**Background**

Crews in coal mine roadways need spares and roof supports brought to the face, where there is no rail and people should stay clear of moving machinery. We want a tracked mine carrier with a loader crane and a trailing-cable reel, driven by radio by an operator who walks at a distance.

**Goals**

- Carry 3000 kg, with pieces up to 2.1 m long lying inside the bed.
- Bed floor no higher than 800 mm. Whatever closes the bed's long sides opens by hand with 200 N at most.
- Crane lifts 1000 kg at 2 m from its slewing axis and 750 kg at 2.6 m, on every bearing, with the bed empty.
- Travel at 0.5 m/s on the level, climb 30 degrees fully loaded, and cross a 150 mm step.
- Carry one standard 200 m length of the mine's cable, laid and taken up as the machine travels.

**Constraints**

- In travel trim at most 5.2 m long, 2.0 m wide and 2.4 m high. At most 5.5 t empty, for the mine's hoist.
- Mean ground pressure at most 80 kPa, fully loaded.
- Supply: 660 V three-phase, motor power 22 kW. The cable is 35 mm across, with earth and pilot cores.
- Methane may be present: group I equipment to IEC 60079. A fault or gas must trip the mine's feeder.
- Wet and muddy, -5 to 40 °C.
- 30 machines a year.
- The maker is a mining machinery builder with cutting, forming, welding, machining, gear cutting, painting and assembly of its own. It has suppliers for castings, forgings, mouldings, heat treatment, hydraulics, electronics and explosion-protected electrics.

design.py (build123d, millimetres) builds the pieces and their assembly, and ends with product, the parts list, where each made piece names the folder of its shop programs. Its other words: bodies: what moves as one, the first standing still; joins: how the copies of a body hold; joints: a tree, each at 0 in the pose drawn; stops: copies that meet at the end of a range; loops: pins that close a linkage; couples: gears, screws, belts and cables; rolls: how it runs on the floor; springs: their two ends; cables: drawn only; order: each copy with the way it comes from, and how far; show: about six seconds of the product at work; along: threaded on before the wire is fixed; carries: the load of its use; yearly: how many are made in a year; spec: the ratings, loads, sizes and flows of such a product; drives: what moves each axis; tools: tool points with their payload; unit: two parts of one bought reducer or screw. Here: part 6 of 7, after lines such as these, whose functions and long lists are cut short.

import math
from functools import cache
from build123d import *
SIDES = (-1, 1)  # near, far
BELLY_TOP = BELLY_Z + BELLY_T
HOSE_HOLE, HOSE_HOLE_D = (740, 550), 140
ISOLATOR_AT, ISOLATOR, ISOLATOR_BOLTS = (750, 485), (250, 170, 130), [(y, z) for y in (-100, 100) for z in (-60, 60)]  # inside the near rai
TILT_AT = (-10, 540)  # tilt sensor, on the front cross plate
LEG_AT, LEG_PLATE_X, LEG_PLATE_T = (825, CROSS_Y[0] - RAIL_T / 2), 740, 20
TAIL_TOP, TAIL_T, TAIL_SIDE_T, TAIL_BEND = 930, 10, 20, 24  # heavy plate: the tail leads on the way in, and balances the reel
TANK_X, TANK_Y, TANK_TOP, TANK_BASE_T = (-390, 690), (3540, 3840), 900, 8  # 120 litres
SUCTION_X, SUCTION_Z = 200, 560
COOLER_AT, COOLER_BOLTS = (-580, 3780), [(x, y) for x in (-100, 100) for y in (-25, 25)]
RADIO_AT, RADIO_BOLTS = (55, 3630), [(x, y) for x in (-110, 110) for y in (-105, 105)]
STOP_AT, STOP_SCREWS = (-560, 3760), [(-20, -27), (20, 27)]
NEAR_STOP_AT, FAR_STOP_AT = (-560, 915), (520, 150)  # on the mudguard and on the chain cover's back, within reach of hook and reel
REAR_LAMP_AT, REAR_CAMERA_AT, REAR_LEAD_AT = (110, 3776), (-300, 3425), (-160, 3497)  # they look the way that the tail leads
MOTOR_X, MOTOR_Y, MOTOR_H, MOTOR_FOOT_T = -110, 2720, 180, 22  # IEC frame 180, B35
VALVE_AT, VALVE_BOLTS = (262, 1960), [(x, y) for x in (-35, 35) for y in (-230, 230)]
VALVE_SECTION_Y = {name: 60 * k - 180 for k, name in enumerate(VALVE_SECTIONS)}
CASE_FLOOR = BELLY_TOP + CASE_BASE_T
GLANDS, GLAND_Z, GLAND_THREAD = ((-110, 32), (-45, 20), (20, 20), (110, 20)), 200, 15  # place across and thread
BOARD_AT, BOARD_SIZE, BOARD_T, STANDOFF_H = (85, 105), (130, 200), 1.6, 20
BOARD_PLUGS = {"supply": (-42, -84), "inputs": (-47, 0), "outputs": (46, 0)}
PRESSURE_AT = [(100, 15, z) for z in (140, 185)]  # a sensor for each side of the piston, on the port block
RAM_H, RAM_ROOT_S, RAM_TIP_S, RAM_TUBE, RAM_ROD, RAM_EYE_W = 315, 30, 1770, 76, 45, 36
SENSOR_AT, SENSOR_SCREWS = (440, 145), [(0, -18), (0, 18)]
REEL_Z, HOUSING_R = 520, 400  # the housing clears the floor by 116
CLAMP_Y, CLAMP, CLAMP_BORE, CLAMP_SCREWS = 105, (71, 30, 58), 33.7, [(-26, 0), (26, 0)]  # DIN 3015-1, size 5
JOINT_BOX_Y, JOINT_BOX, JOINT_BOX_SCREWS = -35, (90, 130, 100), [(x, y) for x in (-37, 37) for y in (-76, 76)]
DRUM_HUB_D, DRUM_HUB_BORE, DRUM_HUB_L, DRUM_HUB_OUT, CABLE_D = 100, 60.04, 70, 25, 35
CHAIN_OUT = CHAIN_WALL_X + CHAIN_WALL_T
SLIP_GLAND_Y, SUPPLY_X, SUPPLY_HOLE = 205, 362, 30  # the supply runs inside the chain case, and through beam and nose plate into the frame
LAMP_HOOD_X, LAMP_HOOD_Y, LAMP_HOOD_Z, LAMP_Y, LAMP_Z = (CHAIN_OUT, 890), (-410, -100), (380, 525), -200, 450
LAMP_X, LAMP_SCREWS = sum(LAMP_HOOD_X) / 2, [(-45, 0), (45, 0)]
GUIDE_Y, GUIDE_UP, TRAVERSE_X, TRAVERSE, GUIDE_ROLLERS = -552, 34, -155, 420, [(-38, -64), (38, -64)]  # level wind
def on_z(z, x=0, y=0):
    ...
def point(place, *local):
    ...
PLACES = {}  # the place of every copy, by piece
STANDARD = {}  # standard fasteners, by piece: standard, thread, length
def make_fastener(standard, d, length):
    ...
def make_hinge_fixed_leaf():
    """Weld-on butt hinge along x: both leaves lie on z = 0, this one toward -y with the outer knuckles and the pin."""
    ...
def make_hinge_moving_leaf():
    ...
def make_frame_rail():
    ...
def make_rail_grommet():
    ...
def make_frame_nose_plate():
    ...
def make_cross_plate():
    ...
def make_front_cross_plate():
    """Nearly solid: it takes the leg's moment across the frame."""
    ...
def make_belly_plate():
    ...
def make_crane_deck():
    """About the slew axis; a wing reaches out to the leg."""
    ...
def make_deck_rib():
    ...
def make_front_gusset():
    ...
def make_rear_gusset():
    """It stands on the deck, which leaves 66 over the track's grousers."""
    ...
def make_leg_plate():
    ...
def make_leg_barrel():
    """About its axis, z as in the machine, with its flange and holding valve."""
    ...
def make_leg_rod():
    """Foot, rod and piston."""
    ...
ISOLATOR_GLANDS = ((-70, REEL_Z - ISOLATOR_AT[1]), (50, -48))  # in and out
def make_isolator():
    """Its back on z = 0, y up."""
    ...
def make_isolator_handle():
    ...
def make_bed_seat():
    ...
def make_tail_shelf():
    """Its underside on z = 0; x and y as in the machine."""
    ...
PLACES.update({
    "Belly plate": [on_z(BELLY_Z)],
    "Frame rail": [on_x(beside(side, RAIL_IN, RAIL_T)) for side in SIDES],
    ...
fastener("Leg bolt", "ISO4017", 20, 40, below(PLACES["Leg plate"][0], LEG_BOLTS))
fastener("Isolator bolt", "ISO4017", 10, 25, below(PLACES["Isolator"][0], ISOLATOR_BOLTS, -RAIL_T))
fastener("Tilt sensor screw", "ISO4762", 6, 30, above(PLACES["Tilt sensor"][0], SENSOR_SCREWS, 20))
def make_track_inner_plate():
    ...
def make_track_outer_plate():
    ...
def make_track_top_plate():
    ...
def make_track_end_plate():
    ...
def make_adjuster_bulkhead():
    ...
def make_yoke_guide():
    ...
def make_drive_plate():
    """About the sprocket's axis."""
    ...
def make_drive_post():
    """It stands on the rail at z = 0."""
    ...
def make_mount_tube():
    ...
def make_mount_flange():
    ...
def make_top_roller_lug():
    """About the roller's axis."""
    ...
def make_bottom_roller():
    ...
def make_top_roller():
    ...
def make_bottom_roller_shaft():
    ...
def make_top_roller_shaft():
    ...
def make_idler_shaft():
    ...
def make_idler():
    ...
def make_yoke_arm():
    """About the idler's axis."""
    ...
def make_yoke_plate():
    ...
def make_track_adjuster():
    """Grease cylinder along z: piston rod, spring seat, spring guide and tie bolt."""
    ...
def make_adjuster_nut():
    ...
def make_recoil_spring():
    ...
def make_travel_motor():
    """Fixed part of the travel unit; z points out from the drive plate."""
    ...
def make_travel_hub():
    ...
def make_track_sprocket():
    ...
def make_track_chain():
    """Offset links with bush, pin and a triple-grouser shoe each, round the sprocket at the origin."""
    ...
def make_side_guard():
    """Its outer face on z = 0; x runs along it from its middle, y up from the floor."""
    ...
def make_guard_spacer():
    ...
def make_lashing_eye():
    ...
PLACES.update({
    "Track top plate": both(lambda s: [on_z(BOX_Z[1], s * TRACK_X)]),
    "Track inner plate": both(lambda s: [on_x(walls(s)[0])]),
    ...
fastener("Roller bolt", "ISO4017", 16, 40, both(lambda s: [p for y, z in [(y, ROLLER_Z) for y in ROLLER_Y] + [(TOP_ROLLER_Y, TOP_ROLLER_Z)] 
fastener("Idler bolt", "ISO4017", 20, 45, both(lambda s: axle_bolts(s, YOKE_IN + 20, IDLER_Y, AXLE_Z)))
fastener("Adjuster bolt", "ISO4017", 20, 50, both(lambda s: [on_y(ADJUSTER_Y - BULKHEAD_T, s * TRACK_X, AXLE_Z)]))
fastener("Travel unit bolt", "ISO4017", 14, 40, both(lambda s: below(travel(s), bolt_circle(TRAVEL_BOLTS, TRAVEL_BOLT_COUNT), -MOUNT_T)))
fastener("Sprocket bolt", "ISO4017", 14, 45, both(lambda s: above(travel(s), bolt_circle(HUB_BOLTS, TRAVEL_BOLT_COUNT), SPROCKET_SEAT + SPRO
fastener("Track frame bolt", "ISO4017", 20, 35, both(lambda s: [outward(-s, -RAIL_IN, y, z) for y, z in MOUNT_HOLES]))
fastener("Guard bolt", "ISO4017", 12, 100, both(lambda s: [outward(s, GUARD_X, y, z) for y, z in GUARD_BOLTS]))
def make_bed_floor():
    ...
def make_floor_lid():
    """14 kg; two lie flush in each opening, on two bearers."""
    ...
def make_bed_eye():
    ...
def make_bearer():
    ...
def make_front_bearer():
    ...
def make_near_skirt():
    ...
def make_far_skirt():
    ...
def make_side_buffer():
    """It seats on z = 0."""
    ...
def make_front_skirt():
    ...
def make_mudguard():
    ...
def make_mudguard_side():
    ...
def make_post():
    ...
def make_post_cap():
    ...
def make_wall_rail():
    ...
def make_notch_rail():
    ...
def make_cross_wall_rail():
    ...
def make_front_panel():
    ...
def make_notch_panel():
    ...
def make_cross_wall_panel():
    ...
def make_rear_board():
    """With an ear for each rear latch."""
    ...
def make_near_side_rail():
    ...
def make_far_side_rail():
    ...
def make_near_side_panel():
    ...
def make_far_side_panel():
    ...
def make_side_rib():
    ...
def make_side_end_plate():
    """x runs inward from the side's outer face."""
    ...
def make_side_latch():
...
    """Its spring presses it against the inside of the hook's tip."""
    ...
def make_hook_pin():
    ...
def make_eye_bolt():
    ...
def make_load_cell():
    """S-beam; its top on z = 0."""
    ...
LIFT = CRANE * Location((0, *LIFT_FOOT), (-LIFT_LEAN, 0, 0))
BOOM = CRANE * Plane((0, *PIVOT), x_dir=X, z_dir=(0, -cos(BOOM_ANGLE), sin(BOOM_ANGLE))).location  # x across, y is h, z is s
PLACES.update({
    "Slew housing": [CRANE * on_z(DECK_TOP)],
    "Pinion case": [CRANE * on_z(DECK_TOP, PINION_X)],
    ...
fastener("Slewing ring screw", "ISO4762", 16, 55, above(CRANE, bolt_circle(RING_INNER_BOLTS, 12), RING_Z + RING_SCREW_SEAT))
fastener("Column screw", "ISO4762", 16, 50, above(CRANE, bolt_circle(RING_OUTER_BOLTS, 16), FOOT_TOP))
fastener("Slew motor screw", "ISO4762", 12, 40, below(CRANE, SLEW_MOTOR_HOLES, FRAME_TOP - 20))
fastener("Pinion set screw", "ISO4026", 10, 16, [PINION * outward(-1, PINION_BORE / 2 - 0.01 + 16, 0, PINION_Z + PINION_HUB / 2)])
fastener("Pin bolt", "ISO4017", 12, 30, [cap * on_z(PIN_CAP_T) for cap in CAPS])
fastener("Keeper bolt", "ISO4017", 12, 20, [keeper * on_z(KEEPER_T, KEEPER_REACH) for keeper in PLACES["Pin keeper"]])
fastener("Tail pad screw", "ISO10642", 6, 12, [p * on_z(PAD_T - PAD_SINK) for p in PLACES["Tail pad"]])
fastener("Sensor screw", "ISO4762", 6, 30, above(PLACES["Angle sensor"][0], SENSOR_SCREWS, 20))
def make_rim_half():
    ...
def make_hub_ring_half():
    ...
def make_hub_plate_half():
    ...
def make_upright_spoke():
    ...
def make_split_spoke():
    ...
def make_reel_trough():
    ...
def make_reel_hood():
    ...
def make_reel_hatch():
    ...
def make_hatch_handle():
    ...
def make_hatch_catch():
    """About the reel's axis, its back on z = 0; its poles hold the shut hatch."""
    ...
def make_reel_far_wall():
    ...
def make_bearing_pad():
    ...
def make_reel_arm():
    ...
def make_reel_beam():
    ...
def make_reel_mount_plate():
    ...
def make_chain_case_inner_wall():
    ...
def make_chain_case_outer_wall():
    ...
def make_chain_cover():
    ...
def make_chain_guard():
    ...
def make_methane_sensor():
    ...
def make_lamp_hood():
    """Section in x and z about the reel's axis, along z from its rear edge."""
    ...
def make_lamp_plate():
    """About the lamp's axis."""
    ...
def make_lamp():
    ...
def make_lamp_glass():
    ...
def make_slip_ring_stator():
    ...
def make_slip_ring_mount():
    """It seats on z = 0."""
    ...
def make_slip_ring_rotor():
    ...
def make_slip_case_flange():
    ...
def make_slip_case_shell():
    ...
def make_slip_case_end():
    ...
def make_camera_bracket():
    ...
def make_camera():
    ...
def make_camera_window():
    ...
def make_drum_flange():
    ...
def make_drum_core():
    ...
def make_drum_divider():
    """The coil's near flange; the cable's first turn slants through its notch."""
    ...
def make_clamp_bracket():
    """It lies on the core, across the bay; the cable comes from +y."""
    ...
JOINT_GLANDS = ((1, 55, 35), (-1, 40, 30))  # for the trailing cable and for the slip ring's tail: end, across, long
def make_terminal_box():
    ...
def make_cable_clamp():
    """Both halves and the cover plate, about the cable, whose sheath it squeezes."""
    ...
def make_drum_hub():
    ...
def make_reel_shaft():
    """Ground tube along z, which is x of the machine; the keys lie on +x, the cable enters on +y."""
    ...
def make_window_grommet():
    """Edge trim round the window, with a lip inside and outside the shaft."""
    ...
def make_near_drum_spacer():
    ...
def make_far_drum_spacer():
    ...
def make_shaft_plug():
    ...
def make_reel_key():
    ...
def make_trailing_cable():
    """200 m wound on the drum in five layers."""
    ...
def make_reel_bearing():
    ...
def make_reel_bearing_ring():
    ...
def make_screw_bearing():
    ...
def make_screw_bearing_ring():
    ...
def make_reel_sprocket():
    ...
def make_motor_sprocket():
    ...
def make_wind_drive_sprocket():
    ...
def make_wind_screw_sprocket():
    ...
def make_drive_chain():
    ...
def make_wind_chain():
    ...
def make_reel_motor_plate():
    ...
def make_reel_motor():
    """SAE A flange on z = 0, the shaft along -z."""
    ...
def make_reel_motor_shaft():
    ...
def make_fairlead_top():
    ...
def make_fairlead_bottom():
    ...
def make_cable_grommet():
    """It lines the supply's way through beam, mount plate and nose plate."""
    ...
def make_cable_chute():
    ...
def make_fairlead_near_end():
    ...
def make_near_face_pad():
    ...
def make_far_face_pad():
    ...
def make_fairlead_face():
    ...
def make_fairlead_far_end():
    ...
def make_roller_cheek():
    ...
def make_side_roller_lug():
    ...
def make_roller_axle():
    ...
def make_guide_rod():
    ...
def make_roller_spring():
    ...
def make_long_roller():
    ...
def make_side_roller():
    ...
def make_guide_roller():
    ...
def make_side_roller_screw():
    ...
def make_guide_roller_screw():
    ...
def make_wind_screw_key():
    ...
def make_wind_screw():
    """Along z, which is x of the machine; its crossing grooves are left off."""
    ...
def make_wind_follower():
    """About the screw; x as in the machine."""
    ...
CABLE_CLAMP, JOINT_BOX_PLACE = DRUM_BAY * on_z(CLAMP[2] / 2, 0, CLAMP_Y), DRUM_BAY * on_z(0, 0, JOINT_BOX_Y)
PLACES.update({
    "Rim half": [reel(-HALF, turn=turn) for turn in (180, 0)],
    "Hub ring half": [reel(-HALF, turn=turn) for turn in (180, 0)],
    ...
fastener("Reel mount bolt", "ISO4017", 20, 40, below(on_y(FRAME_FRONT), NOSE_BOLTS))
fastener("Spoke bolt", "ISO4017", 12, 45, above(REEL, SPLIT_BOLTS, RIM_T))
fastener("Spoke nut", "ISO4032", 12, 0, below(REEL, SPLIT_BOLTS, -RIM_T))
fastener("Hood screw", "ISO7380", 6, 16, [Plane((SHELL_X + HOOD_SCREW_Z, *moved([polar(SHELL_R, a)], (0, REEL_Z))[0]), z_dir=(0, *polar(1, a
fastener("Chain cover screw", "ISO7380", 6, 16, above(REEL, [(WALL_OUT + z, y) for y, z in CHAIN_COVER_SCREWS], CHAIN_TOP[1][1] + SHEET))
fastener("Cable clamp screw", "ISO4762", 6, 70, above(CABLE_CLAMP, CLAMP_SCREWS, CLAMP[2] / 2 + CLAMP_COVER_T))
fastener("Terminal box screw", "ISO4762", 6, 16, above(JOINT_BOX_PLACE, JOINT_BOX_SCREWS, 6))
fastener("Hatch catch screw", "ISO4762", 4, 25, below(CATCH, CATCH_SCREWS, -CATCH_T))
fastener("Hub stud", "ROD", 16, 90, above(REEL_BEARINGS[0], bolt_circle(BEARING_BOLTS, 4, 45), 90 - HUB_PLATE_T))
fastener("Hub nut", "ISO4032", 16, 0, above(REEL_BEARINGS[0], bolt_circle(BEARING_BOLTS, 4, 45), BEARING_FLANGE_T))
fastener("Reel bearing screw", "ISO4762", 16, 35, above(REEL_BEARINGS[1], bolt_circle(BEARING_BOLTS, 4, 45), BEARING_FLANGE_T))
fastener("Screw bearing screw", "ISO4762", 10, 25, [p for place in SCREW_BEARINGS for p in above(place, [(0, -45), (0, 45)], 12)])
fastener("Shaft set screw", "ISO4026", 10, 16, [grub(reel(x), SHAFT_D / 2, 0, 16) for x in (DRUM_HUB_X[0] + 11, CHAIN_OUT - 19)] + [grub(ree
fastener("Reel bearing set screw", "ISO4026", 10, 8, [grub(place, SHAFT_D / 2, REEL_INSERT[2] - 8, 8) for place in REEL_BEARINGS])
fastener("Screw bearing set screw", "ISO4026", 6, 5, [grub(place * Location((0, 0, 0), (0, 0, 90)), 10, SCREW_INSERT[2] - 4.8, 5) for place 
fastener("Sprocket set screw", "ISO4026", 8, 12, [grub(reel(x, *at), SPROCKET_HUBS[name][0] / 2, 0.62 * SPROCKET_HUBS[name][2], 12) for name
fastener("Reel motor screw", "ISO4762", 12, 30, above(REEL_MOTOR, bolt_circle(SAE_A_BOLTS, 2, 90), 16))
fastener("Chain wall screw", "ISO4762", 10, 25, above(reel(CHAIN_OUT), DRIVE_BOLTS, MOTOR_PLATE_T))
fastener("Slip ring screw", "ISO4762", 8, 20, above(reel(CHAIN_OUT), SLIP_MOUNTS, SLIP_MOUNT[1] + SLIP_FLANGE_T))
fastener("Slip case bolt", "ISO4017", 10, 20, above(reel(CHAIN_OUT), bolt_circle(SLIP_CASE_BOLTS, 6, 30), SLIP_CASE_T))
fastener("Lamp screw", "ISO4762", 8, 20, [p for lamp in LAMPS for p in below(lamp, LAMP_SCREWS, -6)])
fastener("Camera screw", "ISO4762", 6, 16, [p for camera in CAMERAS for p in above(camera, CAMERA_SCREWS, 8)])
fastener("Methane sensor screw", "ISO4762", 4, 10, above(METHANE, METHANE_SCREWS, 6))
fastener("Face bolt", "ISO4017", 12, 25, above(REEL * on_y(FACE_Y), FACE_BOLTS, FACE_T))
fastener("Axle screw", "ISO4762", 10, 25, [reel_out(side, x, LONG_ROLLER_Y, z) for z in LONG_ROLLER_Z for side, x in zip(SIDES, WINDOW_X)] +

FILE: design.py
#
# 660 V three-phase, 63 A, from the mine's feeder breaker, which trips on overload, on earth leakage and when its pilot loop opens: trailing cable, clamp, terminal box, slip ring, isolator,
#   and in the case fuses and contactor. From the contactor the pump motor, 25 A (4 x 6 mm2); from the fuses the power supply. The earth core has a screw of its own in the case, which is
#   bolted to the frame; drum and shaft are earthed through the slip ring's earth ring.
# Pilot loop, intrinsically safe: feeder, pilot core, fifth ring, the isolator's pilot contact, a switch under the case's cover, the methane sensor's contact, diode, earth core.
#   Gas, an open isolator, a loosened cover or a cut cable trips the feeder: cable and machine are dead, and only the methane sensor runs on, from its battery.
# 24 V, 20 A, from the power supply, in flameproof units only: valve driver board 8.4 A with seven coils on (its fuse 15 A), two lamps 2.5 A, two cameras 0.7 A, contactor coil 1 A,
#   controller 0.4 A, safety barrier 1 A. Lamps and cameras have a cable at each end of the case.
# 12 V, 1.5 A, intrinsically safe, from the safety barrier: radio 0.4 A, methane sensor 0.2 A, encoders, sensors and stop buttons 0.5 A.
# Drives: each has a valve section with two coils of 1.2 A (the reel one), the travel motors' shift valve has one; the driver board switches them on the controller's fourteen outputs,
#   through the valve cable. Pilot oil lifts the brakes.
# Sensors: the encoders of travel units, slewing motor, lift cylinder and boom and the two pressure sensors lie on the crane's CAN cable, those of the telescope on a lead that is wrapped
#   with its hoses and left off; tilt sensor, the leg's switch, reel encoder and methane sensor on the front cable; radio and the pump motor's encoder on the rear cable.
#   The load cell only weighs, and reports by radio. The controller stops the travel when three turns are left on the drum, and while the leg is down.
# Stop: by cores of the front and rear cables the three buttons and the radio's relay hold the safety relay, whose contacts feed the contactor's coil and the valve driver board.
#   The pump stops, the brakes close, the holding valves keep boom and leg where they are.
# Oil, 55 l/min: tank, pump, valve bank, drives, fan motor, cooler, return filter, tank. Travel takes 200 bar: 0.5 m/s on the level, and half that with the motors' full 40 cm3 on a slope.
#   Slew and reel take 160 bar; the port reliefs are set to 80 bar for the lift, 100 for the telescope and 50 for the leg, the reel's tension valve to 190 N m, which is 0.6 to 1 kN in the cable.
# Hose fittings, leak lines, clips, the cover's switch and the single cores are left off, and the trailing cable ends at the fairlead

def run(d, finish, *way):
    """A cable or hose round these corners, in bends of 3.3 diameters; a body's name among them carries those that follow."""
    body, corners = "frame", []
    for item in way:
        if isinstance(item, str):
            body = item
        else:
            corners.append((body, Vector(item)))
    legs = [(b - a).normalized() for (_, a), (_, b) in zip(corners, corners[1:])]
    through = [(*corners[0], legs[0])]
    for (body, corner), before, after in zip(corners[1:], legs, legs[1:]):
        reach = 3.3 * d * math.tan(math.radians(before.get_angle(after) / 2))
        through += [(body, corner - before * reach, before), (body, corner + after * reach, after)]
    through.append((*corners[-1], legs[-1]))
    return {"d": d, "finish": finish, "through": [[body, [round(v, 1) for v in at], [round(v, 4) for v in along]] for body, at, along in through]}


def valve(section, port, height):
    """Up from a port of the valve bank to its lane."""
    x, y = VALVE_AT[0] + 25 * port, VALVE_AT[1] + VALVE_SECTION_Y[section]
    return (x, y, BELLY_TOP + 146), (x, y, height)


def board(plug, height):
    return point(CASE * on_z(STANDOFF_H + BOARD_T, *BOARD_AT), *BOARD_PLUGS[plug], height)


def boom(x, s, h):
    return point(BOOM, x, h, s)


HOSE, LEAD, POWER = "black rubber", "#202428 rubber", "#303030 rubber"
GLAND_UP = CASE_FLOOR + GLAND_Z
ISOLATOR_PLACE = PLACES["Isolator"][0]
JOINT_IN, JOINT_OUT = [point(JOINT_BOX_PLACE, 0, way * (JOINT_BOX[1] / 2 + reach), CLAMP[2] / 2) for way, _, reach in JOINT_GLANDS]
ISOLATOR_IN, ISOLATOR_OUT = [point(ISOLATOR_PLACE, *at, ISOLATOR[2] + 28) for at in ISOLATOR_GLANDS]
VALVE_REAR = VALVE_AT[1] + VALVE_END
CABLES = [
    # Supply
    run(CABLE_D, HOSE, (TRAVERSE_X, -190, REEL_Z - 295), (TRAVERSE_X, -529, REEL_Z - 78), (TRAVERSE_X, -600, REEL_Z - 46), (TRAVERSE_X, -650, REEL_Z - 46)),
    run(CABLE_D, HOSE, "drum", (-585, -196, REEL_Z - 5), (-605, -196, REEL_Z - 81), (-645, -81, REEL_Z - 196), (*JOINT_IN[:2], REEL_Z - 240), JOINT_IN),
    run(21, POWER, "drum", JOINT_OUT, (*JOINT_OUT[:2], REEL_Z + 260), (-660, 0, REEL_Z + 260), (-660, 0, REEL_Z), (CHAIN_OUT + 170, 0, REEL_Z)),
    run(21, POWER, (760, 110, REEL_Z), (760, SLIP_GLAND_Y, REEL_Z), (SUPPLY_X, SLIP_GLAND_Y, REEL_Z), (SUPPLY_X, *ISOLATOR_IN[1:]), ISOLATOR_IN),
    run(21, POWER, ISOLATOR_OUT, (-155, *ISOLATOR_OUT[1:]), (-155, 930, GLAND_UP), (-240, 1130, GLAND_UP), (-240, 1735, GLAND_UP), (-228, 1785, 401)),
    run(21, POWER, (-228, 1895, 401), (-240, 1960, GLAND_UP), (-240, 2330, GLAND_UP), (-240, 2450, 605), (-180, 2600, 605), (-180, 2830, 605)),
    # Inside the case
    run(6, "#8aa82c rubber", point(PLACES["Earth terminal"][0], TERMINAL_L - TERMINAL_B / 2, 0, TERMINAL_TUBE / 2), (-128, 1735, CASE_FLOOR + TERMINAL_TUBE / 2), (-128, 1735, 410), (-226, 1735, 410), (-226, 1705, 425)),
    run(6, POWER, (-177, 1785, 401), (-177, 1785, 422), (-87, 1785, 422), (-87, 1785, 381)),
    run(6, LEAD, (-87, 1895, 381), (-87, 1895, 410), (-87, 1950, 410), (-199, 1980, 380), (-199, 2005, 340), (-199, 2005, 296)),
    run(6, LEAD, (-25, 1895, 381), (-25, 1895, 402), (-25, 1945, 402), (-126, 2005, 360), (-126, 2005, 311)),
    run(8, LEAD, (-56, 1895, 381), (-56, 1895, 420), (-56, 1940, 420), board("supply", 110), board("supply", 10)),
    run(8, LEAD, (-199, 2115, 296), (-199, 2115, 335), board("inputs", 76), board("inputs", 8)),
    run(5, LEAD, (-251, 2008, 296), (-251, 2008, 332), (-199, 2035, 332), (-150, 2010, 332), (-150, 2010, 311)),
    run(5, LEAD, (-140, 2000, 311), (-140, 2000, 345), (-177, 1950, 380), (-177, 1940, 418), (-177, 1895, 418), (-177, 1895, 401)),
    # Valve cable
    run(13, LEAD, board("outputs", 10), board("outputs", 120), (-20, 2130, GLAND_UP), (-20, 2290, GLAND_UP), (130, 2290, GLAND_UP), (230, 2290, 290), (230, VALVE_REAR, 290)),
    # Lamps and cameras
    run(10, LEAD, (6, 1785, 381), (6, 1785, 465), (-175, 1800, 465), (-175, 1735, GLAND_UP), (-175, 1280, GLAND_UP), (-175, 1150, 510), (-175, 860, 510), (-110, 765, 560), (830, 765, 560), (878, 400, 700),
        (878, 200, 880), (830, -60, 850), (830, -150, 850)),
    run(10, LEAD, (800, -150, 865), (800, -90, 865), (745, -50, 920), (LAMP_X, -90, REEL_Z + LAMP_Z), (LAMP_X, LAMP_Y, REEL_Z + LAMP_Z)),
    run(10, LEAD, (6, 1895, 381), (6, 1895, 470), (-175, 2080, 470), (-175, 2150, GLAND_UP), (-175, 2280, GLAND_UP), (-175, 2300, 540), (-330, 2380, 540), (-330, 3280, 560), (-165, 3380, 560), (-165, 3466, 560),
        (-165, 3466, 850), (*REAR_LEAD_AT, 890), (*REAR_LEAD_AT, 974), (-353, REAR_LEAD_AT[1], 974), (-353, 3575, 974)),
    run(8, LEAD, (-250, 3575, 995), (-250, 3535, 995), (-185, 3535, 995), (-185, 3738, 1000), (REAR_LAMP_AT[0], 3738, 1000), (*REAR_LAMP_AT, 1000)),
    # Front cable
    run(10, LEAD, (-141, 2010, 311), (-141, 2010, 400), (-110, 1930, GLAND_UP), (-110, 1100, GLAND_UP), (-110, 960, 600), (-300, 930, 668), (NEAR_STOP_AT[0] + 34, 930, 668)),
    run(10, LEAD, (NEAR_STOP_AT[0] + 34, 900, 668), (-430, 900, 668), (-250, 873, 668), (-120, 873, TILT_AT[1]), (TILT_AT[0] - 34, 873, TILT_AT[1])),
    run(10, LEAD, (TILT_AT[0] + 34, 873, TILT_AT[1]), (110, 873, TILT_AT[1]), (180, 783, 535), (LEG_AT[0], 783, 535), (LEG_AT[0], 819, 535)),
    run(10, LEAD, (843, 830, 545), (843, 830, 620), (850, 400, 760), (850, 295, 805), (805, 295, 805)),
    run(10, LEAD, (790, 317, 805), (790, 470, 805), (720, 660, 795), (400, 660, 795), (400, 535, 795)),
    run(6, LEAD, (400, 430, 768), (400, 430, REEL_Z + FAR_STOP_AT[1]), (FAR_STOP_AT[0] - 34, 430, REEL_Z + FAR_STOP_AT[1])),
    # Crane's CAN cable
    run(10, LEAD, (-126, 2115, 311), (-126, 2115, 385), (-20, 2020, 440), (-20, 1800, GLAND_UP), (-20, 1620, GLAND_UP), (-20, 1460, 300), (-240, 1380, 300), (-320, 1380, 300)),
    run(10, LEAD, (-320, 1340, 280), (-200, 1340, 280), (200, 1390, 290), (320, 1390, 290)),
    run(10, LEAD, (320, 1320, 260), (250, 1320, 260), (146, 1200, 260), (146, 1200, 340)),
    run(10, LEAD, (178, 1200, 355), (345, 1205, 355), (345, 1205, 660), "column", (405, 1200, 705), (405, 1185, 1000), (448, 1215, 1075), (449, 1130, 1090), "lift barrel", (448, 1038, 1090)),
    *[run(6, LEAD, "lift barrel", point(LIFT, x, y + 56, z), point(LIFT, x, y + 85, z), point(LIFT, 25, y + 85, z), point(LIFT, 25, 71, z)) for x, y, z in PRESSURE_AT],
    run(8, LEAD, "lift barrel", (466, 1035, 1072), "column", (466, 1180, 1072), (420, 1200, 1140), (400, 1265, 1300), (400, 1255, 1780), "boom", boom(-45, 55, 64), boom(-50, -55, 64), boom(-66, -55, 230),
        boom(-66, SENSOR_AT[0] - 60, 230), boom(-115, SENSOR_AT[0], 225), boom(-115, SENSOR_AT[0], SENSOR_AT[1] + 28)),
    # Rear cable
    run(10, LEAD, (-144, 2115, 311), (-144, 2115, 380), (-110, 2140, GLAND_UP), (-110, 2280, GLAND_UP), (-110, 2300, 610), (-110, 2830, 610)),
    run(10, LEAD, (-60, 3050, 590), (-60, 3400, 578), (-60, 3475, 578), (-60, 3475, 913), (RADIO_AT[0], 3560, 913), (RADIO_AT[0], RADIO_AT[1] - 20, 913), (*RADIO_AT, TAIL_TOP)),
    run(6, LEAD, (RADIO_AT[0] - 9, RADIO_AT[1], TAIL_TOP), (RADIO_AT[0] - 9, RADIO_AT[1], 905), (*STOP_AT, 905), (*STOP_AT, TAIL_TOP)),
    # Oil supply and return
    run(62, HOSE, (SUCTION_X, TANK_Y[0] - SUCTION_PIPE[2], SUCTION_Z), (SUCTION_X, 3300, SUCTION_Z), (SUCTION_X, 2800, 392), (SUCTION_X, 2420, 392), (-44, 2420, 392)),
    run(22, HOSE, (MOTOR_X, 2460, 466), (MOTOR_X, 2460, 570), (290, 2460, 570), (290, 2330, 315), (290, VALVE_REAR, 315)),
    run(18, HOSE, (MOTOR_X, 2370, 466), (MOTOR_X, 2370, 535), (150, 2370, 535), (262, 2330, 250), (262, VALVE_REAR, 250)),
    run(25, HOSE, (290, VALVE_REAR - 22, 342), (290, VALVE_REAR - 22, 450), (335, 2350, 450), (335, 2700, 450), (335, 3150, 400), (100, 3300, 400), (100, 3500, 480), (100, 3500, 697),
        (COOLER_AT[0], 3500, 697), (COOLER_AT[0], 3585, 697)),
    run(20, HOSE, (COOLER_AT[0] + 40, 3620, 697), (-435, 3620, 697), (-435, 3620, 835), (-435, 3710, 835)),
    run(25, "#d8d8d0 rubber", (-725, 3710, 835), (-725, TAIL_HOSE_AT[1], 835), (*TAIL_HOSE_AT, 830), (*TAIL_HOSE_AT, 1060), (430, 3540, 1165), (280, 3640, 1150), (370, 3800, 1130), (590, 3825, 1060),
        (570, 3690, 967), (432, 3690, 967)),
    # Drives
    *[run(14, HOSE, *valve("leg", port, 410), (262 + 25 * port, 1120, 410), (262 + 25 * port, 980, 505), (262 + 25 * port, HOSE_HOLE[0] + 10 * port, 505),
          (LEG_AT[0] - 15 * port, HOSE_HOLE[0] + 10 * port, 505), (LEG_AT[0] - 15 * port, 819, 505)) for port in SIDES],
    *[run(20, HOSE, *valve("far track", port, 440), (262 + 25 * port, 1530 + 30 * port, 440), (340, 1355 + 30 * port, 440), (340, 1355 + 30 * port, 332)) for port in SIDES],
    *[run(20, HOSE, *valve("near track", port, 470), (262 + 25 * port, 1510 - 20 * port, 470), (-340, 1360 - 25 * port, 470), (-340, 1360 - 25 * port, 332)) for port in SIDES],
    run(10, HOSE, (262, 1728, 342), (262, 1728, 380), (262, 1560, 380), (340, 1480, 300), (340, 1410, 300)),  # pilot oil, which shifts the travel motors
    run(10, HOSE, (222, 1728, 342), (222, 1728, 380), (222, 1540, 380), (-340, 1480, 380), (-340, 1480, 300), (-340, 1410, 300)),
    *[run(14, HOSE, *valve("slew", port, 498), (262 + 25 * port, 1560, 498), (146 + 20 * port, 1420, 498), (146 + 20 * port, 1350, 425), (146 + 20 * port, 1285, 425)) for port in SIDES],
    *[run(14, HOSE, *valve("lift", port, 520), (255 + 20 * port, 1175 + 10 * port, 520), (372, 1175 + 10 * port, 520), (372, 1175 + 10 * port, 650), "column", (460, 1175 + 10 * port, 705), (460 + 10 * port, 1190, 900),
          (460 + 10 * port, 1235, 1125), (460 + 10 * port, 1110, 1130 + 8 * port), "lift barrel", (540, 1060, 1150 + 15 * port), (540, 980, 1150 + 15 * port)) for port in SIDES],
    *[run(20, HOSE, *valve("telescope", port, 545), (262 + 25 * port, 1450, 545), (362 + 11 * port, 1235, 545), (362 + 11 * port, 1235, 668 - 7 * port), "column", (450 + 12 * port, 1222, 722 - 7 * port), (450 + 12 * port, 1222, 850),
          (480 + 12 * port, 1275, 1300), (480 + 12 * port, 1262, 1835), "boom", boom(60 + 11 * port, 300, 55), boom(60 + 11 * port, 520, 55), (502 + 11 * port, 705, 1620), (548 + 11 * port, 565, 1345),
          "middle section", (580 + 11 * port, 495, 1620), boom(150 + 11 * port, 830, RAM_H + 3), boom(150 + 11 * port, RAM_ROOT_S + RAM_PORT - 18 * port, RAM_H + 3),
          boom(RAM_TUBE / 2 + 26, RAM_ROOT_S + RAM_PORT - 18 * port, RAM_H + 3)) for port in SIDES],
    *[run(14, HOSE, *valve("reel", port, 575), (262 + 25 * port, HOSE_HOLE[0] - 12 + 14 * port, 575), (665 - 14 * port, HOSE_HOLE[0] - 12 + 14 * port, 575), (665 - 14 * port, 420, 925), (665 - 14 * port, 332, 841))
      for port in SIDES],
]


if __name__ == "__main__":
    assembly = Compound(children=[
        PLACES["Belly plate"][0] * make_belly_plate(),  # Belly plate-1
        *[place * make_frame_rail() for place in PLACES["Frame rail"]],  # Frame rail
        PLACES["Rail grommet"][0] * make_rail_grommet(),  # Rail grommet-1
        *[place * make_cross_plate() for place in PLACES["Cross plate"]],  # Cross plate
        PLACES["Front cross plate"][0] * make_front_cross_plate(),  # Front cross plate-1
        PLACES["Frame nose plate"][0] * make_frame_nose_plate(),  # Frame nose plate-1
        PLACES["Deck rib"][0] * make_deck_rib(),  # Deck rib-1
        PLACES["Front gusset"][0] * make_front_gusset(),  # Front gusset-1
        PLACES["Rear gusset"][0] * make_rear_gusset(),  # Rear gusset-1
        PLACES["Leg plate"][0] * make_leg_plate(),  # Leg plate-1
        PLACES["Leg barrel"][0] * make_leg_barrel(),  # Leg barrel-1
        PLACES["Leg rod"][0] * make_leg_rod(),  # Leg rod-1
        PLACES["Isolator"][0] * make_isolator(),  # Isolator-1
        PLACES["Isolator handle"][0] * make_isolator_handle(),  # Isolator handle-1
        PLACES["Tilt sensor"][0] * make_tilt_sensor(),  # Tilt sensor-1
        PLACES["Crane deck"][0] * make_crane_deck(),  # Crane deck-1
        *[place * make_bed_seat() for place in PLACES["Bed seat"]],  # Bed seat
        PLACES["Tail shelf"][0] * make_tail_shelf(),  # Tail shelf-1
        *[place * make_fastener(*STANDARD["Leg bolt"]) for place in PLACES["Leg bolt"]],  # Leg bolt
        *[place * make_fastener(*STANDARD["Isolator bolt"]) for place in PLACES["Isolator bolt"]],  # Isolator bolt
        *[place * make_fastener(*STANDARD["Tilt sensor screw"]) for place in PLACES["Tilt sensor screw"]],  # Tilt sensor screw
        *[place * make_track_top_plate() for place in PLACES["Track top plate"]],  # Track top plate
        *[place * make_track_inner_plate() for place in PLACES["Track inner plate"]],  # Track inner plate
        *[place * make_track_outer_plate() for place in PLACES["Track outer plate"]],  # Track outer plate
        *[place * make_track_end_plate() for place in PLACES["Track end plate"]],  # Track end plate
        *[place * make_adjuster_bulkhead() for place in PLACES["Adjuster bulkhead"]],  # Adjuster bulkhead
        *[place * make_yoke_guide() for place in PLACES["Yoke guide"]],  # Yoke guide
        *[place * make_drive_plate() for place in PLACES["Drive plate"]],  # Drive plate
        *[place * make_mount_tube() for place in PLACES["Mount tube"]],  # Mount tube
        *[place * make_drive_post() for place in PLACES["Drive post"]],  # Drive post
        *[place * make_mount_flange() for place in PLACES["Mount flange"]],  # Mount flange
        *[place * make_top_roller_lug() for place in PLACES["Top roller lug"]],  # Top roller lug
        *[place * make_bottom_roller() for place in PLACES["Bottom roller"]],  # Bottom roller
        *[place * make_bottom_roller_shaft() for place in PLACES["Bottom roller shaft"]],  # Bottom roller shaft
        *[place * make_top_roller() for place in PLACES["Top roller"]],  # Top roller
        *[place * make_top_roller_shaft() for place in PLACES["Top roller shaft"]],  # Top roller shaft
        *[place * make_idler() for place in PLACES["Idler"]],  # Idler
        *[place * make_idler_shaft() for place in PLACES["Idler shaft"]],  # Idler shaft
        *[place * make_yoke_arm() for place in PLACES["Yoke arm"]],  # Yoke arm
        *[place * make_yoke_plate() for place in PLACES["Yoke plate"]],  # Yoke plate
        *[place * make_track_adjuster() for place in PLACES["Track adjuster"]],  # Track adjuster
        *[place * make_adjuster_nut() for place in PLACES["Adjuster nut"]],  # Adjuster nut
        *[place * make_recoil_spring() for place in PLACES["Recoil spring"]],  # Recoil spring
        *[place * make_travel_motor() for place in PLACES["Travel motor"]],  # Travel motor
        *[place * make_travel_hub() for place in PLACES["Travel hub"]],  # Travel hub
        *[place * make_track_sprocket() for place in PLACES["Track sprocket"]],  # Track sprocket
        *[place * make_track_chain() for place in PLACES["Track chain"]],  # Track chain
        *[place * make_side_guard() for place in PLACES["Side guard"]],  # Side guard
        *[place * make_guard_spacer() for place in PLACES["Guard spacer"]],  # Guard spacer
        *[place * make_lashing_eye() for place in PLACES["Lashing eye"]],  # Lashing eye
        *[place * make_fastener(*STANDARD["Roller bolt"]) for place in PLACES["Roller bolt"]],  # Roller bolt
        *[place * make_fastener(*STANDARD["Idler bolt"]) for place in PLACES["Idler bolt"]],  # Idler bolt
        *[place * make_fastener(*STANDARD["Adjuster bolt"]) for place in PLACES["Adjuster bolt"]],  # Adjuster bolt
        *[place * make_fastener(*STANDARD["Travel unit bolt"]) for place in PLACES["Travel unit bolt"]],  # Travel unit bolt
        *[place * make_fastener(*STANDARD["Sprocket bolt"]) for place in PLACES["Sprocket bolt"]],  # Sprocket bolt
        *[place * make_fastener(*STANDARD["Track frame bolt"]) for place in PLACES["Track frame bolt"]],  # Track frame bolt
        *[place * make_fastener(*STANDARD["Guard bolt"]) for place in PLACES["Guard bolt"]],  # Guard bolt
        PLACES["Bed floor"][0] * make_bed_floor(),  # Bed floor-1
        *[place * make_floor_lid() for place in PLACES["Floor lid"]],  # Floor lid
        *[place * make_bed_eye() for place in PLACES["Bed eye"]],  # Bed eye
        *[place * make_side_buffer() for place in PLACES["Side buffer"]],  # Side buffer
        *[place * make_bearer() for place in PLACES["Bearer"]],  # Bearer
        PLACES["Front bearer"][0] * make_front_bearer(),  # Front bearer-1
        PLACES["Near skirt"][0] * make_near_skirt(),  # Near skirt-1
        PLACES["Far skirt"][0] * make_far_skirt(),  # Far skirt-1
        PLACES["Front skirt"][0] * make_front_skirt(),  # Front skirt-1
        PLACES["Mudguard"][0] * make_mudguard(),  # Mudguard-1
        PLACES["Mudguard side"][0] * make_mudguard_side(),  # Mudguard side-1
        *[place * make_post() for place in PLACES["Post"]],  # Post
        *[place * make_post_cap() for place in PLACES["Post cap"]],  # Post cap
        PLACES["Front panel"][0] * make_front_panel(),  # Front panel-1
        PLACES["Notch panel"][0] * make_notch_panel(),  # Notch panel-1
        PLACES["Cross wall panel"][0] * make_cross_wall_panel(),  # Cross wall panel-1
        PLACES["Wall rail"][0] * make_wall_rail(),  # Wall rail-1
        PLACES["Notch rail"][0] * make_notch_rail(),  # Notch rail-1
        PLACES["Cross wall rail"][0] * make_cross_wall_rail(),  # Cross wall rail-1
        PLACES["Rear board"][0] * make_rear_board(),  # Rear board-1
        *[place * make_latch_boss() for place in PLACES["Latch boss"]],  # Latch boss
        *[place * make_latch_pin() for place in PLACES["Latch pin"]],  # Latch pin
        PLACES["Near side panel"][0] * make_near_side_panel(),  # Near side panel-1
        PLACES["Far side panel"][0] * make_far_side_panel(),  # Far side panel-1
        *[place * make_near_side_rail() for place in PLACES["Near side rail"]],  # Near side rail
        *[place * make_far_side_rail() for place in PLACES["Far side rail"]],  # Far side rail
        *[place * make_side_rib() for place in PLACES["Side rib"]],  # Side rib
        *[place * make_side_end_plate() for place in PLACES["Side end plate"]],  # Side end plate
        *[place * make_hinge_fixed_leaf() for place in PLACES["Hinge fixed leaf"]],  # Hinge fixed leaf
        *[place * make_hinge_moving_leaf() for place in PLACES["Hinge moving leaf"]],  # Hinge moving leaf
        *[place * make_side_latch() for place in PLACES["Side latch"]],  # Side latch
        *[place * make_rear_latch() for place in PLACES["Rear latch"]],  # Rear latch
        *[place * make_latch_spring() for place in PLACES["Latch spring"]],  # Latch spring
        *[place * make_latch_screw() for place in PLACES["Latch screw"]],  # Latch screw

        PLACES["Tail hood"][0] * make_tail_hood(),  # Tail hood-1
        PLACES["Cooler duct"][0] * make_cooler_duct(),  # Cooler duct-1
        PLACES["Tail ballast"][0] * make_tail_ballast(),  # Tail ballast-1
        PLACES["Vent grille"][0] * make_vent_grille(),  # Vent grille-1
        *[place * make_hose_grommet() for place in PLACES["Hose grommet"]],  # Hose grommet
        *[place * make_tail_side() for place in PLACES["Tail side"]],  # Tail side
        PLACES["Tank base"][0] * make_tank_base(),  # Tank base-1
        PLACES["Tank shell"][0] * make_tank_shell(),  # Tank shell-1
        PLACES["Tank back"][0] * make_tank_back(),  # Tank back-1
        *[place * make_tank_end() for place in PLACES["Tank end"]],  # Tank end
        PLACES["Drain boss"][0] * make_drain_boss(),  # Drain boss-1
        PLACES["Drain seal"][0] * make_drain_seal(),  # Drain seal-1
        PLACES["Drain plug"][0] * make_drain_plug(),  # Drain plug-1
        PLACES["Filter ring"][0] * make_filter_ring(),  # Filter ring-1
        PLACES["Suction pipe"][0] * make_suction_pipe(),  # Suction pipe-1
        PLACES["Return filter"][0] * make_return_filter(),  # Return filter-1
        PLACES["Oil cooler"][0] * make_oil_cooler(),  # Oil cooler-1
        PLACES["Radio case"][0] * make_radio_case(),  # Radio case-1
        PLACES["Radio lid"][0] * make_radio_lid(),  # Radio lid-1
        *[place * make_stop_station() for place in PLACES["Stop station"]],  # Stop station
        *[place * make_stop_button() for place in PLACES["Stop button"]],  # Stop button
        PLACES["Material box"][0] * make_material_box(),  # Material box-1
        PLACES["Pipe bundle"][0] * make_pipe_bundle(),  # Pipe bundle-1
        *[place * make_fastener(*STANDARD["Bed screw"]) for place in PLACES["Bed screw"]],  # Bed screw
        *[place * make_fastener(*STANDARD["Tail bolt"]) for place in PLACES["Tail bolt"]],  # Tail bolt
        *[place * make_fastener(*STANDARD["Shelf bolt"]) for place in PLACES["Shelf bolt"]],  # Shelf bolt
        *[place * make_fastener(*STANDARD["Cooler bolt"]) for place in PLACES["Cooler bolt"]],  # Cooler bolt
        *[place * make_fastener(*STANDARD["Grille screw"]) for place in PLACES["Grille screw"]],  # Grille screw
        *[place * make_fastener(*STANDARD["Filter screw"]) for place in PLACES["Filter screw"]],  # Filter screw
        *[place * make_fastener(*STANDARD["Radio screw"]) for place in PLACES["Radio screw"]],  # Radio screw
        *[place * make_fastener(*STANDARD["Stop station screw"]) for place in PLACES["Stop station screw"]],  # Stop station screw
        PLACES["Pump motor"][0] * make_pump_motor(),  # Pump motor-1
        PLACES["Pump motor rotor"][0] * make_pump_motor_rotor(),  # Pump motor rotor-1
        PLACES["Shaft coupling"][0] * make_shaft_coupling(),  # Shaft coupling-1
        PLACES["Bell housing"][0] * make_bell_housing(),  # Bell housing-1
        PLACES["Pump"][0] * make_pump(),  # Pump-1
        PLACES["Pump shaft"][0] * make_pump_shaft(),  # Pump shaft-1
        PLACES["Valve bank"][0] * make_valve_bank(),  # Valve bank-1
        PLACES["Case base"][0] * make_case_base(),  # Case base-1
        *[place * make_case_side() for place in PLACES["Case side"]],  # Case side
        *[place * make_case_end() for place in PLACES["Case end"]],  # Case end
        PLACES["Case flange"][0] * make_case_flange(),  # Case flange-1
        PLACES["Case cover"][0] * make_case_cover(),  # Case cover-1
        PLACES["Earth terminal"][0] * make_earth_terminal(),  # Earth terminal-1
        PLACES["Earth washer"][0] * make_earth_washer(),  # Earth washer-1
        *[place * make_power_gland() for place in PLACES["Power gland"]],  # Power gland
        *[place * make_control_gland() for place in PLACES["Control gland"]],  # Control gland
        PLACES["Contactor"][0] * make_contactor(),  # Contactor-1
        PLACES["Power supply"][0] * make_power_supply(),  # Power supply-1
        PLACES["Controller"][0] * make_controller(),  # Controller-1
        PLACES["Safety barrier"][0] * make_safety_barrier(),  # Safety barrier-1
        *[place * make_board_standoff() for place in PLACES["Board standoff"]],  # Board standoff
        PLACES["Valve driver board"][0] * make_valve_driver_board(),  # Valve driver board-1
        *[place * make_fastener(*STANDARD["Bell housing screw"]) for place in PLACES["Bell housing screw"]],  # Bell housing screw
        *[place * make_fastener(*STANDARD["Pump screw"]) for place in PLACES["Pump screw"]],  # Pump screw
        *[place * make_fastener(*STANDARD["Motor foot bolt"]) for place in PLACES["Motor foot bolt"]],  # Motor foot bolt
        *[place * make_fastener(*STANDARD["Motor foot nut"]) for place in PLACES["Motor foot nut"]],  # Motor foot nut
        *[place * make_fastener(*STANDARD["Belly bolt"]) for place in PLACES["Belly bolt"]],  # Belly bolt
        *[place * make_fastener(*STANDARD["Case bolt"]) for place in PLACES["Case bolt"]],  # Case bolt
        *[place * make_fastener(*STANDARD["Case cover screw"]) for place in PLACES["Case cover screw"]],  # Case cover screw
        *[place * make_fastener(*STANDARD["Switchgear screw"]) for place in PLACES["Switchgear screw"]],  # Switchgear screw
        PLACES["Earth screw"][0] * make_fastener(*STANDARD["Earth screw"]),  # Earth screw-1
        *[place * make_fastener(*STANDARD["Board screw"]) for place in PLACES["Board screw"]],  # Board screw
        PLACES["Slew housing"][0] * make_slew_housing(),  # Slew housing-1
        PLACES["Pinion case"][0] * make_pinion_case(),  # Pinion case-1
        PLACES["Pinion lid"][0] * make_pinion_lid(),  # Pinion lid-1
        PLACES["Slewing inner ring"][0] * make_slewing_inner_ring(),  # Slewing inner ring-1
        PLACES["Slewing outer ring"][0] * make_slewing_outer_ring(),  # Slewing outer ring-1
        PLACES["Slew motor"][0] * make_slew_motor(),  # Slew motor-1
        PLACES["Slew motor shaft"][0] * make_slew_motor_shaft(),  # Slew motor shaft-1
        PLACES["Slew pinion"][0] * make_slew_pinion(),  # Slew pinion-1
        PLACES["Column foot"][0] * make_column_foot(),  # Column foot-1
        PLACES["Access plug"][0] * make_access_plug(),  # Access plug-1
        *[place * make_column_side() for place in PLACES["Column side"]],  # Column side
        PLACES["Column back"][0] * make_column_back(),  # Column back-1
        PLACES["Column front"][0] * make_column_front(),  # Column front-1
        PLACES["Column grommet"][0] * make_column_grommet(),  # Column grommet-1
        *[place * make_grease_nipple() for place in PLACES["Grease nipple"]],  # Grease nipple
        PLACES["Pivot boss"][0] * make_pivot_boss(),  # Pivot boss-1
        *[place * make_cylinder_lug() for place in PLACES["Cylinder lug"]],  # Cylinder lug
        *[place * make_pivot_bush() for place in PLACES["Pivot bush"]],  # Pivot bush
        PLACES["Lift barrel"][0] * make_lift_barrel(),  # Lift barrel-1
        PLACES["Lift rod"][0] * make_lift_rod(),  # Lift rod-1
        *[place * make_boom_pin() for place in PLACES["Boom pin"]],  # Boom pin
        PLACES["Foot pin"][0] * make_foot_pin(),  # Foot pin-1
        PLACES["Root pin"][0] * make_root_pin(),  # Root pin-1
        PLACES["Tip pin"][0] * make_tip_pin(),  # Tip pin-1
        *[place * make_pressure_sensor() for place in PLACES["Pressure sensor"]],  # Pressure sensor
        *[place * make_pin_keeper() for place in PLACES["Pin keeper"]],  # Pin keeper
        *[place * make_large_pin_cap() for place in PLACES["Large pin cap"]],  # Large pin cap
        *[place * make_small_pin_cap() for place in PLACES["Small pin cap"]],  # Small pin cap
        *[place * make_lift_sleeve() for place in PLACES["Lift sleeve"]],  # Lift sleeve
        *[place * make_root_sleeve() for place in PLACES["Root sleeve"]],  # Root sleeve
        *[place * make_tip_sleeve() for place in PLACES["Tip sleeve"]],  # Tip sleeve
        *[place * make_outer_boom_half() for place in PLACES["Outer boom half"]],  # Outer boom half
        *[place * make_middle_boom_half() for place in PLACES["Middle boom half"]],  # Middle boom half
        *[place * make_inner_boom_half() for place in PLACES["Inner boom half"]],  # Inner boom half
        PLACES["Outer collar"][0] * make_outer_collar(),  # Outer collar-1
        PLACES["Middle collar"][0] * make_middle_collar(),  # Middle collar-1
        PLACES["Boom back plate"][0] * make_boom_back_plate(),  # Boom back plate-1
        PLACES["Boom tip cap"][0] * make_boom_tip_cap(),  # Boom tip cap-1
        *[place * make_pad_boss() for place in PLACES["Pad boss"]],  # Pad boss
        *[place * make_mouth_pad() for place in PLACES["Mouth pad"]],  # Mouth pad
        *[place * make_pad_nut() for place in PLACES["Pad nut"]],  # Pad nut
        *[place * make_tail_pad() for place in PLACES["Tail pad"]],  # Tail pad
        PLACES["Near cheek"][0] * make_near_cheek(),  # Near cheek-1
        PLACES["Far cheek"][0] * make_far_cheek(),  # Far cheek-1
        *[place * make_tip_bracket() for place in PLACES["Tip bracket"]],  # Tip bracket
        PLACES["Tip web"][0] * make_tip_web(),  # Tip web-1
        *[place * make_cylinder_saddle() for place in PLACES["Cylinder saddle"]],  # Cylinder saddle
        PLACES["Hook lug"][0] * make_hook_lug(),  # Hook lug-1
        PLACES["Extension barrel"][0] * make_extension_barrel(),  # Extension barrel-1
        *[place * make_extension_rod() for place in PLACES["Extension rod"]],  # Extension rod
        PLACES["Angle sensor"][0] * make_angle_sensor(),  # Angle sensor-1
        PLACES["Hook"][0] * make_hook(),  # Hook-1
        PLACES["Hook latch"][0] * make_hook_latch(),  # Hook latch-1
        PLACES["Hook pin"][0] * make_hook_pin(),  # Hook pin-1
        PLACES["Load cell"][0] * make_load_cell(),  # Load cell-1
        *[place * make_eye_bolt() for place in PLACES["Eye bolt"]],  # Eye bolt
        *[place * make_fastener(*STANDARD["Slewing ring screw"]) for place in PLACES["Slewing ring screw"]],  # Slewing ring screw
        *[place * make_fastener(*STANDARD["Column screw"]) for place in PLACES["Column screw"]],  # Column screw
        *[place * make_fastener(*STANDARD["Slew motor screw"]) for place in PLACES["Slew motor screw"]],  # Slew motor screw
        PLACES["Pinion set screw"][0] * make_fastener(*STANDARD["Pinion set screw"]),  # Pinion set screw-1
        *[place * make_fastener(*STANDARD["Pin bolt"]) for place in PLACES["Pin bolt"]],  # Pin bolt
        *[place * make_fastener(*STANDARD["Keeper bolt"]) for place in PLACES["Keeper bolt"]],  # Keeper bolt
        *[place * make_fastener(*STANDARD["Tail pad screw"]) for place in PLACES["Tail pad screw"]],  # Tail pad screw
        *[place * make_fastener(*STANDARD["Sensor screw"]) for place in PLACES["Sensor screw"]],  # Sensor screw
        *[place * make_rim_half() for place in PLACES["Rim half"]],  # Rim half
        *[place * make_hub_ring_half() for place in PLACES["Hub ring half"]],  # Hub ring half
        *[place * make_hub_plate_half() for place in PLACES["Hub plate half"]],  # Hub plate half
        *[place * make_upright_spoke() for place in PLACES["Upright spoke"]],  # Upright spoke
        *[place * make_split_spoke() for place in PLACES["Split spoke"]],  # Split spoke
        PLACES["Reel trough"][0] * make_reel_trough(),  # Reel trough-1
        PLACES["Reel hood"][0] * make_reel_hood(),  # Reel hood-1
        PLACES["Reel hatch"][0] * make_reel_hatch(),  # Reel hatch-1
        PLACES["Hatch handle"][0] * make_hatch_handle(),  # Hatch handle-1
        PLACES["Hatch catch"][0] * make_hatch_catch(),  # Hatch catch-1
        PLACES["Reel far wall"][0] * make_reel_far_wall(),  # Reel far wall-1
        PLACES["Bearing pad"][0] * make_bearing_pad(),  # Bearing pad-1
        PLACES["Reel arm"][0] * make_reel_arm(),  # Reel arm-1
        PLACES["Reel beam"][0] * make_reel_beam(),  # Reel beam-1
        PLACES["Reel mount plate"][0] * make_reel_mount_plate(),  # Reel mount plate-1
        PLACES["Chain case inner wall"][0] * make_chain_case_inner_wall(),  # Chain case inner wall-1
        PLACES["Chain case outer wall"][0] * make_chain_case_outer_wall(),  # Chain case outer wall-1
        PLACES["Chain cover"][0] * make_chain_cover(),  # Chain cover-1
        PLACES["Chain guard"][0] * make_chain_guard(),  # Chain guard-1
        PLACES["Methane sensor"][0] * make_methane_sensor(),  # Methane sensor-1
        PLACES["Lamp hood"][0] * make_lamp_hood(),  # Lamp hood-1
        *[place * make_lamp_plate() for place in PLACES["Lamp plate"]],  # Lamp plate
        *[place * make_lamp() for place in PLACES["Lamp"]],  # Lamp
        *[place * make_lamp_glass() for place in PLACES["Lamp glass"]],  # Lamp glass
        PLACES["Slip ring stator"][0] * make_slip_ring_stator(),  # Slip ring stator-1
        PLACES["Slip ring rotor"][0] * make_slip_ring_rotor(),  # Slip ring rotor-1
        PLACES["Slip case flange"][0] * make_slip_case_flange(),  # Slip case flange-1
        *[place * make_slip_ring_mount() for place in PLACES["Slip ring mount"]],  # Slip ring mount
        PLACES["Slip case shell"][0] * make_slip_case_shell(),  # Slip case shell-1
        PLACES["Slip case end"][0] * make_slip_case_end(),  # Slip case end-1
        PLACES["Shaft plug"][0] * make_shaft_plug(),  # Shaft plug-1
        PLACES["Camera bracket"][0] * make_camera_bracket(),  # Camera bracket-1
        *[place * make_camera() for place in PLACES["Camera"]],  # Camera
        *[place * make_camera_window() for place in PLACES["Camera window"]],  # Camera window
        PLACES["Drum core"][0] * make_drum_core(),  # Drum core-1
        *[place * make_drum_flange() for place in PLACES["Drum flange"]],  # Drum flange
        *[place * make_drum_hub() for place in PLACES["Drum hub"]],  # Drum hub
        PLACES["Near drum spacer"][0] * make_near_drum_spacer(),  # Near drum spacer-1
        PLACES["Far drum spacer"][0] * make_far_drum_spacer(),  # Far drum spacer-1
        PLACES["Drum divider"][0] * make_drum_divider(),  # Drum divider-1
        PLACES["Trailing cable"][0] * make_trailing_cable(),  # Trailing cable-1
        PLACES["Clamp bracket"][0] * make_clamp_bracket(),  # Clamp bracket-1
        PLACES["Terminal box"][0] * make_terminal_box(),  # Terminal box-1
        PLACES["Cable clamp"][0] * make_cable_clamp(),  # Cable clamp-1
        PLACES["Reel shaft"][0] * make_reel_shaft(),  # Reel shaft-1
        PLACES["Window grommet"][0] * make_window_grommet(),  # Window grommet-1
        *[place * make_reel_key() for place in PLACES["Reel key"]],  # Reel key
        *[place * make_reel_bearing() for place in PLACES["Reel bearing"]],  # Reel bearing
        *[place * make_reel_bearing_ring() for place in PLACES["Reel bearing ring"]],  # Reel bearing ring
        *[place * make_screw_bearing() for place in PLACES["Screw bearing"]],  # Screw bearing
        *[place * make_screw_bearing_ring() for place in PLACES["Screw bearing ring"]],  # Screw bearing ring
        PLACES["Reel sprocket"][0] * make_reel_sprocket(),  # Reel sprocket-1
        PLACES["Motor sprocket"][0] * make_motor_sprocket(),  # Motor sprocket-1
        PLACES["Wind drive sprocket"][0] * make_wind_drive_sprocket(),  # Wind drive sprocket-1
        PLACES["Wind screw sprocket"][0] * make_wind_screw_sprocket(),  # Wind screw sprocket-1
        PLACES["Drive chain"][0] * make_drive_chain(),  # Drive chain-1
        PLACES["Wind chain"][0] * make_wind_chain(),  # Wind chain-1
        PLACES["Reel motor plate"][0] * make_reel_motor_plate(),  # Reel motor plate-1
        PLACES["Reel motor"][0] * make_reel_motor(),  # Reel motor-1
        PLACES["Reel motor shaft"][0] * make_reel_motor_shaft(),  # Reel motor shaft-1
        PLACES["Fairlead top"][0] * make_fairlead_top(),  # Fairlead top-1
        PLACES["Fairlead bottom"][0] * make_fairlead_bottom(),  # Fairlead bottom-1
        PLACES["Cable grommet"][0] * make_cable_grommet(),  # Cable grommet-1
        PLACES["Cable chute"][0] * make_cable_chute(),  # Cable chute-1
        PLACES["Fairlead near end"][0] * make_fairlead_near_end(),  # Fairlead near end-1
        PLACES["Near face pad"][0] * make_near_face_pad(),  # Near face pad-1
        PLACES["Far face pad"][0] * make_far_face_pad(),  # Far face pad-1
        PLACES["Fairlead face"][0] * make_fairlead_face(),  # Fairlead face-1
        PLACES["Fairlead far end"][0] * make_fairlead_far_end(),  # Fairlead far end-1
        *[place * make_roller_cheek() for place in PLACES["Roller cheek"]],  # Roller cheek
        *[place * make_side_roller_lug() for place in PLACES["Side roller lug"]],  # Side roller lug
        *[place * make_roller_axle() for place in PLACES["Roller axle"]],  # Roller axle
        *[place * make_roller_spring() for place in PLACES["Roller spring"]],  # Roller spring
        *[place * make_long_roller() for place in PLACES["Long roller"]],  # Long roller
        *[place * make_side_roller() for place in PLACES["Side roller"]],  # Side roller
        *[place * make_side_roller_screw() for place in PLACES["Side roller screw"]],  # Side roller screw
        PLACES["Guide rod"][0] * make_guide_rod(),  # Guide rod-1
        PLACES["Wind screw"][0] * make_wind_screw(),  # Wind screw-1
        PLACES["Wind screw key"][0] * make_wind_screw_key(),  # Wind screw key-1
        PLACES["Wind follower"][0] * make_wind_follower(),  # Wind follower-1
        *[place * make_guide_roller() for place in PLACES["Guide roller"]],  # Guide roller
        *[place * make_guide_roller_screw() for place in PLACES["Guide roller screw"]],  # Guide roller screw
        *[place * make_fastener(*STANDARD["Reel mount bolt"]) for place in PLACES["Reel mount bolt"]],  # Reel mount bolt
        *[place * make_fastener(*STANDARD["Spoke bolt"]) for place in PLACES["Spoke bolt"]],  # Spoke bolt
        *[place * make_fastener(*STANDARD["Spoke nut"]) for place in PLACES["Spoke nut"]],  # Spoke nut
        *[place * make_fastener(*STANDARD["Hood screw"]) for place in PLACES["Hood screw"]],  # Hood screw
        *[place * make_fastener(*STANDARD["Chain cover screw"]) for place in PLACES["Chain cover screw"]],  # Chain cover screw
        *[place * make_fastener(*STANDARD["Cable clamp screw"]) for place in PLACES["Cable clamp screw"]],  # Cable clamp screw
        *[place * make_fastener(*STANDARD["Terminal box screw"]) for place in PLACES["Terminal box screw"]],  # Terminal box screw
        *[place * make_fastener(*STANDARD["Hatch catch screw"]) for place in PLACES["Hatch catch screw"]],  # Hatch catch screw
        *[place * make_fastener(*STANDARD["Hub stud"]) for place in PLACES["Hub stud"]],  # Hub stud
        *[place * make_fastener(*STANDARD["Hub nut"]) for place in PLACES["Hub nut"]],  # Hub nut
        *[place * make_fastener(*STANDARD["Reel bearing screw"]) for place in PLACES["Reel bearing screw"]],  # Reel bearing screw
        *[place * make_fastener(*STANDARD["Screw bearing screw"]) for place in PLACES["Screw bearing screw"]],  # Screw bearing screw
        *[place * make_fastener(*STANDARD["Shaft set screw"]) for place in PLACES["Shaft set screw"]],  # Shaft set screw
        *[place * make_fastener(*STANDARD["Reel bearing set screw"]) for place in PLACES["Reel bearing set screw"]],  # Reel bearing set screw
        *[place * make_fastener(*STANDARD["Screw bearing set screw"]) for place in PLACES["Screw bearing set screw"]],  # Screw bearing set screw
        *[place * make_fastener(*STANDARD["Sprocket set screw"]) for place in PLACES["Sprocket set screw"]],  # Sprocket set screw
        *[place * make_fastener(*STANDARD["Reel motor screw"]) for place in PLACES["Reel motor screw"]],  # Reel motor screw
        *[place * make_fastener(*STANDARD["Chain wall screw"]) for place in PLACES["Chain wall screw"]],  # Chain wall screw
        *[place * make_fastener(*STANDARD["Slip ring screw"]) for place in PLACES["Slip ring screw"]],  # Slip ring screw
        *[place * make_fastener(*STANDARD["Slip case bolt"]) for place in PLACES["Slip case bolt"]],  # Slip case bolt
        *[place * make_fastener(*STANDARD["Lamp screw"]) for place in PLACES["Lamp screw"]],  # Lamp screw
        *[place * make_fastener(*STANDARD["Camera screw"]) for place in PLACES["Camera screw"]],  # Camera screw
        *[place * make_fastener(*STANDARD["Methane sensor screw"]) for place in PLACES["Methane sensor screw"]],  # Methane sensor screw
        *[place * make_fastener(*STANDARD["Face bolt"]) for place in PLACES["Face bolt"]],  # Face bolt
        *[place * make_fastener(*STANDARD["Axle screw"]) for place in PLACES["Axle screw"]],  # Axle screw
    ])
